**Hand-over after the visit to the regional hospital catering service**

Their central kitchens use pick-and-place robots to pack lidded meal trays, cartons and biscuits. They are going to tender for a vacuum suction cup with a G3/8 male connection, which screws straight into the grippers they already own. We should plan for 5,000 a year.

**What it must fit**
- Gripper port: G3/8 parallel thread, 11 mm deep, with a 17 mm countersink and a 25 mm spot face. The joint must be airtight without tape or sealant, because scraps could reach the food.
- The fitters carry 22 mm open spanners.
- The flat landing area on the goods is 46 mm across.
- Reach below the port face: 22 mm at most, or the gripper fouls the tray stacker.
- Mass: 20 g at most, because the arms carry many cups.

**What it must do**
- Hold 60 N on a level face and 30 N along an upright one, at rest, with 90 kPa of vacuum. All bidders will be compared on these figures. The robots' ejectors give 60 to 90 kPa.
- Take up 2 mm of height, and faces up to 5° out of level either way.
- Let only soft, food-safe material touch the goods (EU 1935/2004), and leave thin lids undamaged.
- Work on goods from -20 to +75 °C, with daily washing in neutral detergent.

**Upkeep**
The face that touches the goods will wear. Line staff must be able to renew it by hand, without tools and without opening the threaded joint. The contract runs for several years, so spares must fit units bought earlier.

The vacuum switch, filter and valves stay on the robot.

**Our side**
We are a small moulding and machining shop. Our lathe has no face-grooving tool.

## Design

### What 60 N asks of the lip

At 90 kPa, 60 N needs at least 667 mm² of sealed area. A soft lip is drawn inward and lets go before the full theoretical force, so I size for twice the load: 120 N / 0.09 MPa = 1,333 mm², or 41.2 mm across. The landing area allows 46 mm. I put the sealing line at 41.8 mm and the lip's outer edge at 42.3 mm. That gives 1,372 mm² × 0.09 MPa = 123 N in theory.

On an upright face, 30 N needs a friction coefficient of at least 30 / 123 = 0.24, provided the vacuum acts under the whole skirt.

A 5° slope across 41.8 mm raises one edge and lowers the other by 20.9 × sin 5° = 1.8 mm, so 3.6 mm from edge to edge. On a fixed slope the uphill cleats touch 14.5 mm out, while the low edge still stands (20.9 + 14.5) × tan 5° - 1.6 = 1.5 mm off. One skirt serves both needs only if its low lip closes that gap, which isn't shown yet.

### Choosing the layout

| Choice | Taken | Alternative | Why the alternative loses |
|---|---|---|---|
| Skirt | Single flat cone, 19 mm reach | Bellows with one fold | Two 2 mm walls and a 2 mm gap add 6 mm: 25 mm against the 22 mm allowed |
| Rubber to metal | Neck pushed over a barb | Rubber bonded to the fitting | Renewal would open the thread and scrap the fitting |
| | | Neck clamped by a hollow screw | Renewal would need a key |
| Seal to the port | O-ring in a face groove | O-ring hugging the thread relief | With a 1.6 mm cord its crown lies at 14.9 + 1.6 = 16.5 mm, inside the 17 mm countersink, with no flat face to press on |
| | | Flat rubber washer | The tightening load passes through rubber, so reach changes with torque |

### A thin lip on a thick cone

The lip's edge is about 0.5 mm thick, so it follows the work. The skirt thickens to 1.9 mm, measured vertically, at the foot of the outside step, and to about 4.4 mm at the top of the cone. The thick part resists being drawn inward.

Eight radial cleats, 2 mm wide, end 1.6 mm above the free lip. They stop the stroke, and the rubber's own give and the fitted lip's droop supply the remaining 0.4 mm or so. They also support thin lids. Between them, eight channels 1 mm wide and 0.4 mm deep carry the vacuum outward under the flattened skirt, so that more of it grips in shear. A plain sealing band about 2.5 mm wide remains outside them.

The skirt is also the return spring. There is no other moving part.

### Holding the rubber without a tool

The fitting has an 11 mm stem, 7.5 mm long, ending in a 13.5 mm barb. The neck's hole is 10.5 mm, so it grips the stem and seals on it. The neck is 7.2 mm long, which leaves 0.3 mm for it to close behind the barb.

A stiff ring in a groove round the neck keeps the neck from opening. Its bore is 17 mm, so the 13.5 mm barb can pass with the ring in place. The rubber between them is squeezed from 3.25 to 1.75 mm a side and escapes lengthwise. I estimate about 100 N to push a wetted barb home, and over 100 N to pull it out. Both are still to be tested.

The barb ends 3 mm above the free lip, so at full stroke it stays 1 mm above a stiff, level surface.

### Sealing on the gripper's face

The groove runs from 16.7 to 20.7 mm across and is 1.2 mm deep. Its inner wall clears the 16.55 mm thread, so an end mill can reach it past the stud. This answers the missing face-grooving tool if a trial cut shows that a 2 mm cutter, reaching 11.2 mm, keeps off the thread 0.075 mm away. 

The bought O-ring is 16.1 × 1.6 mm. It stretches 4 % onto the inner wall, is squeezed about 24 % and fills 79 % of the groove. Its crown lies at 18.3 mm, outside the countersink.

The port stops on a narrow land from 20.7 to 21.4 mm across, which is 23 mm². At 4 N m the clamping force is about 4 / (0.2 × 0.0166) = 1,200 N, so the land carries 52 MPa. The stud's thinnest section, at the relief, is 14.9 mm outside and 11.5 mm inside. That is 70 mm², at 17 MPa. The shear load adds 30 N × 22 mm / 209 mm³ = 3.2 MPa. All of this is low for 6061-T6.

### Materials and processes at 5,000 a year

| Piece | Material | Process | What it asks of the shape |
|---|---|---|---|
| Cup | Silicone, 60 Shore A | Compression moulding, then post-cure | Mould parts at the lip's outer edge, so no flash lies on the sealing face; a split plate forms the neck groove |
| Neck ring | Acetal | Injection moulding | Plain section; parting line at the start of the rounded lower edge |
| Fitting | Aluminium 6061-T6, black anodised | Turned from 25 mm bar; flats and groove milled | Thread cut undersize to leave room for the anodising |
| O-ring | Nitrile | Bought | Standard size |

Silicone stays flexible at -20 °C and suits food contact after a post-cure of 4 hours at 200 °C. At 5 minutes a cure, one cavity needs 5,000 × 5 / 60 = 417 hours of curing a year.

Aluminium is settled by mass. The fitting's 3.6 cm³ weighs 9.6 g. In steel it would weigh 28 g and break the 20 g limit alone.

### The air's way out

Air passes between the cleats, through an 8 mm passage in the barb, into the 11.5 mm bore and out of the stud. The cup needs no hose or cable of its own.

### Assembly and renewal

1. Wash the pieces and inspect the lip.
2. Fold the neck's top bead through the ring until the ring sits evenly in its groove.
3. Wet the barb with soapy water and push it through the neck until the collar meets the bead. Press home, check from below that the barb stands free, then rinse and dry.
4. Roll the O-ring over a thread guard into its groove.
5. Test for leaks on glass, and pull-test samples.

For renewal, staff peel off the rubber with its ring and push on a new, wetted set. The fitting stays in the gripper.

### Check against the brief

| Target | Verdict |
|---|---|
| G3/8 port, 11 mm deep | Met: the stud enters 10 mm; the 24 mm collar fits the 25 mm spot face |
| Airtight without sealant | To be tested |
| 22 mm spanner | Met: two flats, 22 mm across |
| 46 mm landing area | Met: 42.3 mm free, about 43 mm flattened |
| Reach 22 mm | Met: 19 mm, plus less than 0.4 mm of droop once fitted |
| Mass 20 g | Met on estimate: 17 g |
| 60 N level at 90 kPa | To be tested; estimated pull-off 72 N |
| 30 N upright at 90 kPa | To be tested; needs friction of at least 0.24 |
| 2 mm stroke, 5° either way | Stroke to be tested; 5° not shown: work out whether the low lip closes its 1.5 mm gap, or deepen the skirt, for which the reach leaves 2.6 mm |
| Only soft material touches goods | To be tested; at 2 mm of stroke the barb has 1 mm to spare on level, stiff goods and about 0.5 mm at 5° |
| Thin lids undamaged | To be tested |
| EU 1935/2004 | To be tested on post-cured cups |
| -20 to +75 °C, daily washing | Upper end met: acetal and nitrile limit the whole to about 90 °C; the O-ring's seal at -20 °C and washing to be tested |
| Renewal by hand, thread closed | Thread stays closed; hand force to be tested, and the barb made smaller if staff can't manage the 100 N or more |
| Spares fit earlier units | Met while the stem and barb sizes stay fixed |
| 5,000 a year | To be tested; the cups' curing takes 417 hours, other work is not timed |

**Weak spots still open**
- The margin on 60 N is only about 1.2. If the pull test falls short, the lip must grow within the landing area. At 60 kPa I estimate 48 N, which is below the rating. For moving loads at 90 kPa I would allow 3 kg lifted level and 1.5 kg on an upright face. The ejectors may give only 60 kPa, so I set the payload at 60 / 90 of these, 2 kg level and 1 kg upright. The 60 N rating alone would suggest 6.1 kg, which is 60 N at rest and more than the 48 N estimated at 60 kPa. Heavier goods need more cups.
- The cup is for flat goods. On a convex radius of 100 mm, the work at a cleat's inner end stands (20.9² - 8²) / 200 = 1.9 mm above the lip line. The free cleats end at 1.6 mm, so they may touch before the lip seals.
- The cleats leave a 16 mm circle open in the middle, where a thin lid can bulge towards the barb. The thinnest lid's bulge must be worked out before release; if it reaches the metal, the barb must end higher.
- The rim outside the O-ring groove is only 0.35 mm wide at its top, so a careless spanner or a dropped fitting can bruise it. A smaller chamfer on the collar must widen it.
- A dry barb may not seat by pushing alone, so wetting is part of the renewal instruction.

design.py (build123d, millimetres) builds the pieces and their assembly, and ends with product, the parts list, where each made piece names the folder of its shop programs. Its other words: bodies: what moves as one, the first standing still; joins: how the copies of a body hold; joints: a tree, each at 0 in the pose drawn; holds_by: the pair that keeps a setting, or hand, or load; order: each copy with the way it comes from, and how far; show: about six seconds of the product at work; flexes: a piece that bends as the hinge; part_of: the larger machine; yearly: how many are made in a year; spec: the ratings, loads, sizes and flows of such a product; turn: leaves its place by turning; tools: tool points with their payload.

FILE: design.py
"""Flat vacuum suction cup, 42.3 mm, of red silicone, on a G3/8 male fitting.

The cup is a wearing part: its neck is pushed over the fitting's barb, and a stiff ring keeps it from opening.
Air leaves along the channels, between the cleats, through the barb and out of the stud.
"""
from math import radians, tan

from build123d import *


HEIGHT = 29
STROKE = 2
PULL_N, SHEAR_N = 60, 30
VACUUM_BAR = -0.9  # at which these forces are rated
TILT = 5  # degrees each way
LEAD_IN = 0.3
DRILL_POINT = 118

# Cup, outside: diameters, and heights above the free lip
LIP_D, LIP_EDGE_Z = 42.3, 0.4
STEP_FOOT_D, STEP_FOOT_Z = 34.2, 2.9
STEP_TOP_D, STEP_TOP_Z = 32.6, 3.9
CONE_TOP_D, CONE_TOP_Z = 24, 6.6
SHOULDER_D, SHOULDER_Z = 23.5, 8
BEAD_D, CUP_H = 20.4, 13
CONE_BLEND_R, RUBBER_EDGE_R = 0.6, 0.3

# Cup, inside
SEAL_LINE_D = 41.8  # where the lip first meets the work
ROOF_D, ROOF_Z = 18, 3  # a thick cone keeps the lip from being drawn inward under load
CLEATS, CLEAT_W, CLEAT_EDGE_R = 8, 2, 0.5
CLEAT_INNER_D, CLEAT_OUTER_D = 16, 32  # the outer ends run out in the cone
CLEAT_GIVE = 0.4  # the share of the stroke that cleats, neck and the fitted lip's droop add
CHANNEL_INNER_D, CHANNEL_OUTER_D = 22, 36  # a sealing band of 2.5 stays outside
CHANNEL_W, CHANNEL_DEPTH = 1, 0.4
NECK_GRIP = 0.5  # the neck's hole is so much smaller than the stem, on which it seals
NECK_PLAY = 0.3  # the neck is so much shorter than the stem, which lets it close behind the barb
POCKET_PLAY = 0.5  # round the barb

# Neck ring
RING_D, RING_H, RING_EDGE_R = 19.6, 2.5, 0.25
RING_BORE, RING_BORE_R = 17, 0.7  # lets the folded bead through, and the barb through the neck

# Fitting: the stud is G3/8 A to ISO 228-1, and the flats take a 22 mm spanner to ISO 691
G_PITCH, G_ANGLE = 1.337, 55
G_MAJOR, G_MINOR = 16.55, 14.92  # stay under the basic 16.662 and 14.950 after anodising
G_ROOT_W = 0.25  # leaves the pitch diameter within class A after anodising
G_RUN_OUT = 1.95  # from the collar's land to where the thread's groove begins
RELIEF_D, RELIEF_L = 14.9, 3
COLLAR_D, COLLAR_H, COLLAR_CHAMFER_H = 24, 6, 2
LAND_D = 21.4
FLATS_AF, FLATS_TURN = 22, -45
BORE_D = 11.5
BORE_DEPTH = 9
AIR_D = 8
STEM_D, STEM_L = 11, 7.5  # from the collar to the barb's shoulder
TAPER_D, TAPER_L = 13, 2.5  # the stem's root fills the neck's lead-in
BARB_D, BARB_L, BARB_ANGLE = 13.5, 2.5, 30  # ends 1 above the work at full stroke
BARB_LAND, BARB_EDGE_R = 0.6, 0.4

# O-ring 0161-16 to BS 4518 in a face groove: squeezed 24 % with the port on the land, it fills the groove to 79 %.
# The groove lies just outside the thread, where a cutter reaches it, and seals on ports countersunk up to 18.5.
GROOVE_INNER_D, GROOVE_W, GROOVE_DEPTH = 16.7, 2, 1.2
ORING_BORE, ORING_CORD = 16.1, 1.6

BEAD_Z = SHOULDER_Z + RING_H
CLEAT_Z = STROKE - CLEAT_GIVE
FITTING_H = HEIGHT - CUP_H
BARB_TIP_D = BARB_D - 2 * (BARB_L - BARB_LAND) * tan(radians(BARB_ANGLE))
ORING_R = (GROOVE_INNER_D + ORING_CORD) / 2
ORING_Z = CUP_H + COLLAR_H - GROOVE_DEPTH + ORING_CORD / 2


def corners(sketch, *points):
    """The sketch's corners at these (radius, z)."""
    return [sketch.vertices().sort_by_distance((r, z, 0))[0] for r, z in points]


def under_skirt(diameter):
    """The point of the skirt's underside at this diameter, as (radius, z)."""
    return diameter / 2, ROOF_Z * (SEAL_LINE_D - diameter) / (SEAL_LINE_D - ROOF_D)


def air_channel():
    """What one channel takes out of the skirt's underside, along +X."""
    inner, outer = Vector(under_skirt(CHANNEL_INNER_D)), Vector(under_skirt(CHANNEL_OUTER_D))
    with BuildPart() as channel:
        with BuildSketch(Plane.XZ):
            SlotCenterPoint((inner + outer) / 2, outer, 2 * CHANNEL_DEPTH)
        extrude(amount=CHANNEL_W / 2, both=True)
        fillet(channel.faces().filter_by(Plane.XZ).edges(), RUBBER_EDGE_R)
    return channel.part


def make_cup():
    """Silicone of 60 Shore A, as moulded. Origin: the middle of the lip's plane."""
    channel = air_channel()
    pocket_r, pocket_z = (BARB_D + POCKET_PLAY) / 2, CUP_H - STEM_L + NECK_PLAY
    hole_r = (STEM_D - NECK_GRIP) / 2
    cone_top, shoulder = (CONE_TOP_D / 2, CONE_TOP_Z), (SHOULDER_D / 2, SHOULDER_Z)
    ring_seat = [(RING_BORE / 2, SHOULDER_Z), (RING_BORE / 2, BEAD_Z)]
    bead = [(BEAD_D / 2, BEAD_Z), (BEAD_D / 2, CUP_H)]
    mouth = ((TAPER_D - NECK_GRIP) / 2, CUP_H)
    pocket = [(hole_r, pocket_z), (pocket_r, pocket_z), (pocket_r, ROOF_Z)]
    with BuildPart() as cup:
        # Cleats end the stroke, and the gaps between them lead the vacuum outward
        with BuildSketch(Plane.XY.offset(CLEAT_Z)):
            with PolarLocations((CLEAT_INNER_D + CLEAT_OUTER_D) / 4, CLEATS):
                SlotOverall((CLEAT_OUTER_D - CLEAT_INNER_D) / 2, CLEAT_W)
        extrude(amount=ROOF_Z - CLEAT_Z)
        fillet(cup.edges().group_by(Axis.Z)[0], CLEAT_EDGE_R)
        # Thin lip, step, thick cone and grooved neck; then down the neck's hole and out along the chamber
        with BuildSketch(Plane.XZ) as section:
            Polygon(
                (SEAL_LINE_D / 2, 0), (LIP_D / 2, LIP_EDGE_Z),
                (STEP_FOOT_D / 2, STEP_FOOT_Z), (STEP_TOP_D / 2, STEP_TOP_Z),
                cone_top, shoulder, *ring_seat, *bead,
                mouth, (hole_r, CUP_H - TAPER_L), *pocket, (ROOF_D / 2, ROOF_Z),
                align=None,
            )
            fillet(corners(section, cone_top), CONE_BLEND_R)
            fillet(corners(section, *ring_seat), RING_BORE_R)
            fillet(corners(section, shoulder, *bead, mouth, *pocket), RUBBER_EDGE_R)
        revolve(axis=Axis.Z)
        # Channels carry the vacuum on under the flattened skirt, so that all of it grips in shear
        with PolarLocations(0, CLEATS, start_angle=180 / CLEATS):
            add(channel, mode=Mode.SUBTRACT)
    return cup.part


def make_neck_ring():
    """Origin: the middle of its underside."""
    bore = [(RING_BORE / 2, RING_H), (RING_BORE / 2, 0)]
    rim = [(RING_D / 2, 0), (RING_D / 2, RING_H)]
    with BuildPart() as ring:
        with BuildSketch(Plane.XZ) as section:
            Polygon(*bore, *rim, align=None)
            fillet(corners(section, *bore), RING_BORE_R)
            fillet(corners(section, *rim), RING_EDGE_R)
        revolve(axis=Axis.Z)
    return ring.part


def thread_turn():
    """One right-hand turn of the G3/8 thread's groove, from z = 0."""
    # Crests and roots are flat, where the Whitworth form rounds them
    outer_r = G_MAJOR / 2 + 0.05
    outer_w = G_ROOT_W + (2 * outer_r - G_MINOR) * tan(radians(G_ANGLE / 2))
    with BuildPart() as turn:
        with BuildLine() as path:
            Helix(G_PITCH, G_PITCH, G_MAJOR / 2)
        with BuildSketch(Plane.XZ):
            Polygon(
                (G_MINOR / 2, -G_ROOT_W / 2), (outer_r, -outer_w / 2),
                (outer_r, outer_w / 2), (G_MINOR / 2, G_ROOT_W / 2),
                align=None,
            )
        sweep(path=path.line, is_frenet=True)
    return turn.part


def make_fitting():
    """Origin: the middle of the face that bears on the cup."""
    turn = thread_turn()
    relief_z, bore_z = COLLAR_H + RELIEF_L, FITTING_H - BORE_DEPTH
    air_z = bore_z - (BORE_D - AIR_D) / 2 / tan(radians(DRILL_POINT / 2))
    tip_z, floor_z = -STEM_L - BARB_L, COLLAR_H - GROOVE_DEPTH
    inner_r, outer_r = GROOVE_INNER_D / 2, GROOVE_INNER_D / 2 + GROOVE_W
    air_mouth, barb_edge = (AIR_D / 2, tip_z), (BARB_D / 2, -STEM_L)
    stud_end, bore_mouth = (G_MAJOR / 2, FITTING_H), (BORE_D / 2, FITTING_H)
    with BuildPart() as fitting:
        # Barb, stem, collar, O-ring groove, relief and stud; then down the bore and the air passage
        with BuildSketch(Plane.XZ) as section:
            Polygon(
                air_mouth, (BARB_TIP_D / 2, tip_z), (BARB_D / 2, -STEM_L - BARB_LAND), barb_edge,
                (STEM_D / 2, -STEM_L), (STEM_D / 2, -TAPER_L), (TAPER_D / 2, 0),
                (COLLAR_D / 2, 0), (COLLAR_D / 2, COLLAR_H - COLLAR_CHAMFER_H), (LAND_D / 2, COLLAR_H),
                (outer_r, COLLAR_H), (outer_r, floor_z), (inner_r, floor_z), (inner_r, COLLAR_H),
                (RELIEF_D / 2, COLLAR_H), (RELIEF_D / 2, relief_z), (G_MAJOR / 2, relief_z + (G_MAJOR - RELIEF_D) / 2),
                stud_end, bore_mouth, (BORE_D / 2, bore_z), (AIR_D / 2, air_z),
                align=None,
            )
            chamfer(corners(section, stud_end, bore_mouth, air_mouth), LEAD_IN)
            fillet(corners(section, barb_edge), BARB_EDGE_R)
        revolve(axis=Axis.Z)
        # Two spanner flats
        with BuildSketch():
            with PolarLocations(FLATS_AF / 2, 2):
                Rectangle(COLLAR_D - FLATS_AF, COLLAR_D, align=(Align.MIN, Align.CENTER))
        extrude(amount=COLLAR_H, mode=Mode.SUBTRACT)
        # The thread runs from the relief out through the stud's end
        first_z = COLLAR_H + G_RUN_OUT
        for k in range(int((FITTING_H - first_z) / G_PITCH) + 1):
            with Locations((0, 0, first_z + k * G_PITCH)):
                add(turn, mode=Mode.SUBTRACT)
    return fitting.part


def make_o_ring():
    """As it sits on the groove's inner wall, toward which the vacuum draws it. Origin: its middle."""
    with BuildPart() as o_ring:
        Torus(ORING_R, ORING_CORD / 2)
    return o_ring.part


if __name__ == "__main__":
    assembly = Compound(children=[
        Location((0, 0, 0)) * make_cup(),  # Cup-1
        Location((0, 0, SHOULDER_Z)) * make_neck_ring(),  # Neck ring-1
        Location((0, 0, CUP_H), (0, 0, FLATS_TURN)) * make_fitting(),  # Fitting-1
        Location((0, 0, ORING_Z)) * make_o_ring(),  # O-ring-1
    ])

product = {
    "name": "Flat vacuum suction cup 42.3 mm, G3/8 male",
    "yearly": 5000,
    "part_of": "vacuum gripper of a pick-and-place robot",
    # The silicone bears 250 C; the acetal ring and the nitrile seal limit the whole to about 90 C
    "pieces": {
        "Cup": {"folder": "cup", "material": "silicone", "finish": "#8f3028 rubber"},
        "Neck ring": {"folder": "neck_ring", "material": "acetal (POM)", "finish": "#e4e2ea plastic"},
        "Fitting": {"folder": "fitting", "material": "aluminium 6061-T6", "finish": "black anodised"},
        "O-ring": {"bought": f"ORING {ORING_BORE}x{ORING_CORD}", "material": "rubber NBR", "finish": "black rubber"},
    },
    "bodies": {"lip": ["Cup-1"], "stem": ["Fitting-1", "Neck ring-1", "O-ring-1"]},
    "joins": [
        ["Neck ring-1", "Cup-1", "snap"],  # the bead is folded through the ring and springs out over it
        ["Cup-1", "Fitting-1", "snap"],  # the neck closes behind the barb, which holds over 100 N
        ["O-ring-1", "Fitting-1", "press"],  # stretched 4 % onto the groove's inner wall
    ],
    # The skirt is joint and return spring in one: the stem sinks and rocks on the thin lip.
    "joints": [{
        "name": "skirt", "type": "turn-slide", "on": "lip", "moves": "stem", "flexes": "Cup-1",
        "at": [0, 0, (LIP_EDGE_Z + STEP_FOOT_Z) / 2], "axis": [0, 0, -1], "about": [0, 1, 0],
        "range": {"slide": [0, STROKE], "turn": [-TILT, TILT]}, "holds_by": "load",
    }],
    "order": [
        {"put": ["Cup-1"]},
        # One gripper pinches the bead into the empty neck's hole, and the other slips the ring over it
        {"put": ["Neck ring-1"], "from": [0, 0, 1], "travel": 10},
        {"put": ["Fitting-1"], "from": [0, 0, 1], "travel": 15},  # about 100 N, the barb wetted with soapy water
        {"put": ["O-ring-1"], "from": [0, 0, 1], "travel": 15},
    ],
    "show": [
        {"move": {"skirt.turn": TILT}, "seconds": 0.8},
        {"move": {"skirt.turn": -TILT}, "seconds": 1.2},
        {"move": {"skirt.turn": 0}, "seconds": 0.6},
        {"move": {"skirt.slide": STROKE}, "seconds": 1.2},
        {"move": {"skirt.slide": STROKE}, "seconds": 1.2},
        {"move": {"skirt.slide": 0}, "seconds": 1},
    ],
    "tools": [{"on": "Cup-1", "at": [0, 0, 0], "payload_kg": 2}],  # moved level at 60 kPa; 1 on an upright face
    # No drives, valves or cables: the host switches the vacuum
    "spec": {
        "size": [LIP_D, LIP_D, HEIGHT],
        "grams": 17,
        "mates": [["Fitting-1", "G3/8"]],
        "loads": [
            {"on": "Fitting-1", "newtons": PULL_N, "way": [0, 0, 1], "at": [0, 0, HEIGHT]},
            {"on": "Fitting-1", "newtons": SHEAR_N, "way": [1, 0, 0], "at": [0, 0, CUP_H + COLLAR_H]},
        ],
        "flows": [{"of": "air", "bar": VACUUM_BAR, "in": [0, 0, STROKE], "out": [0, 0, HEIGHT - 1], "bore": AIR_D}],
    },
}
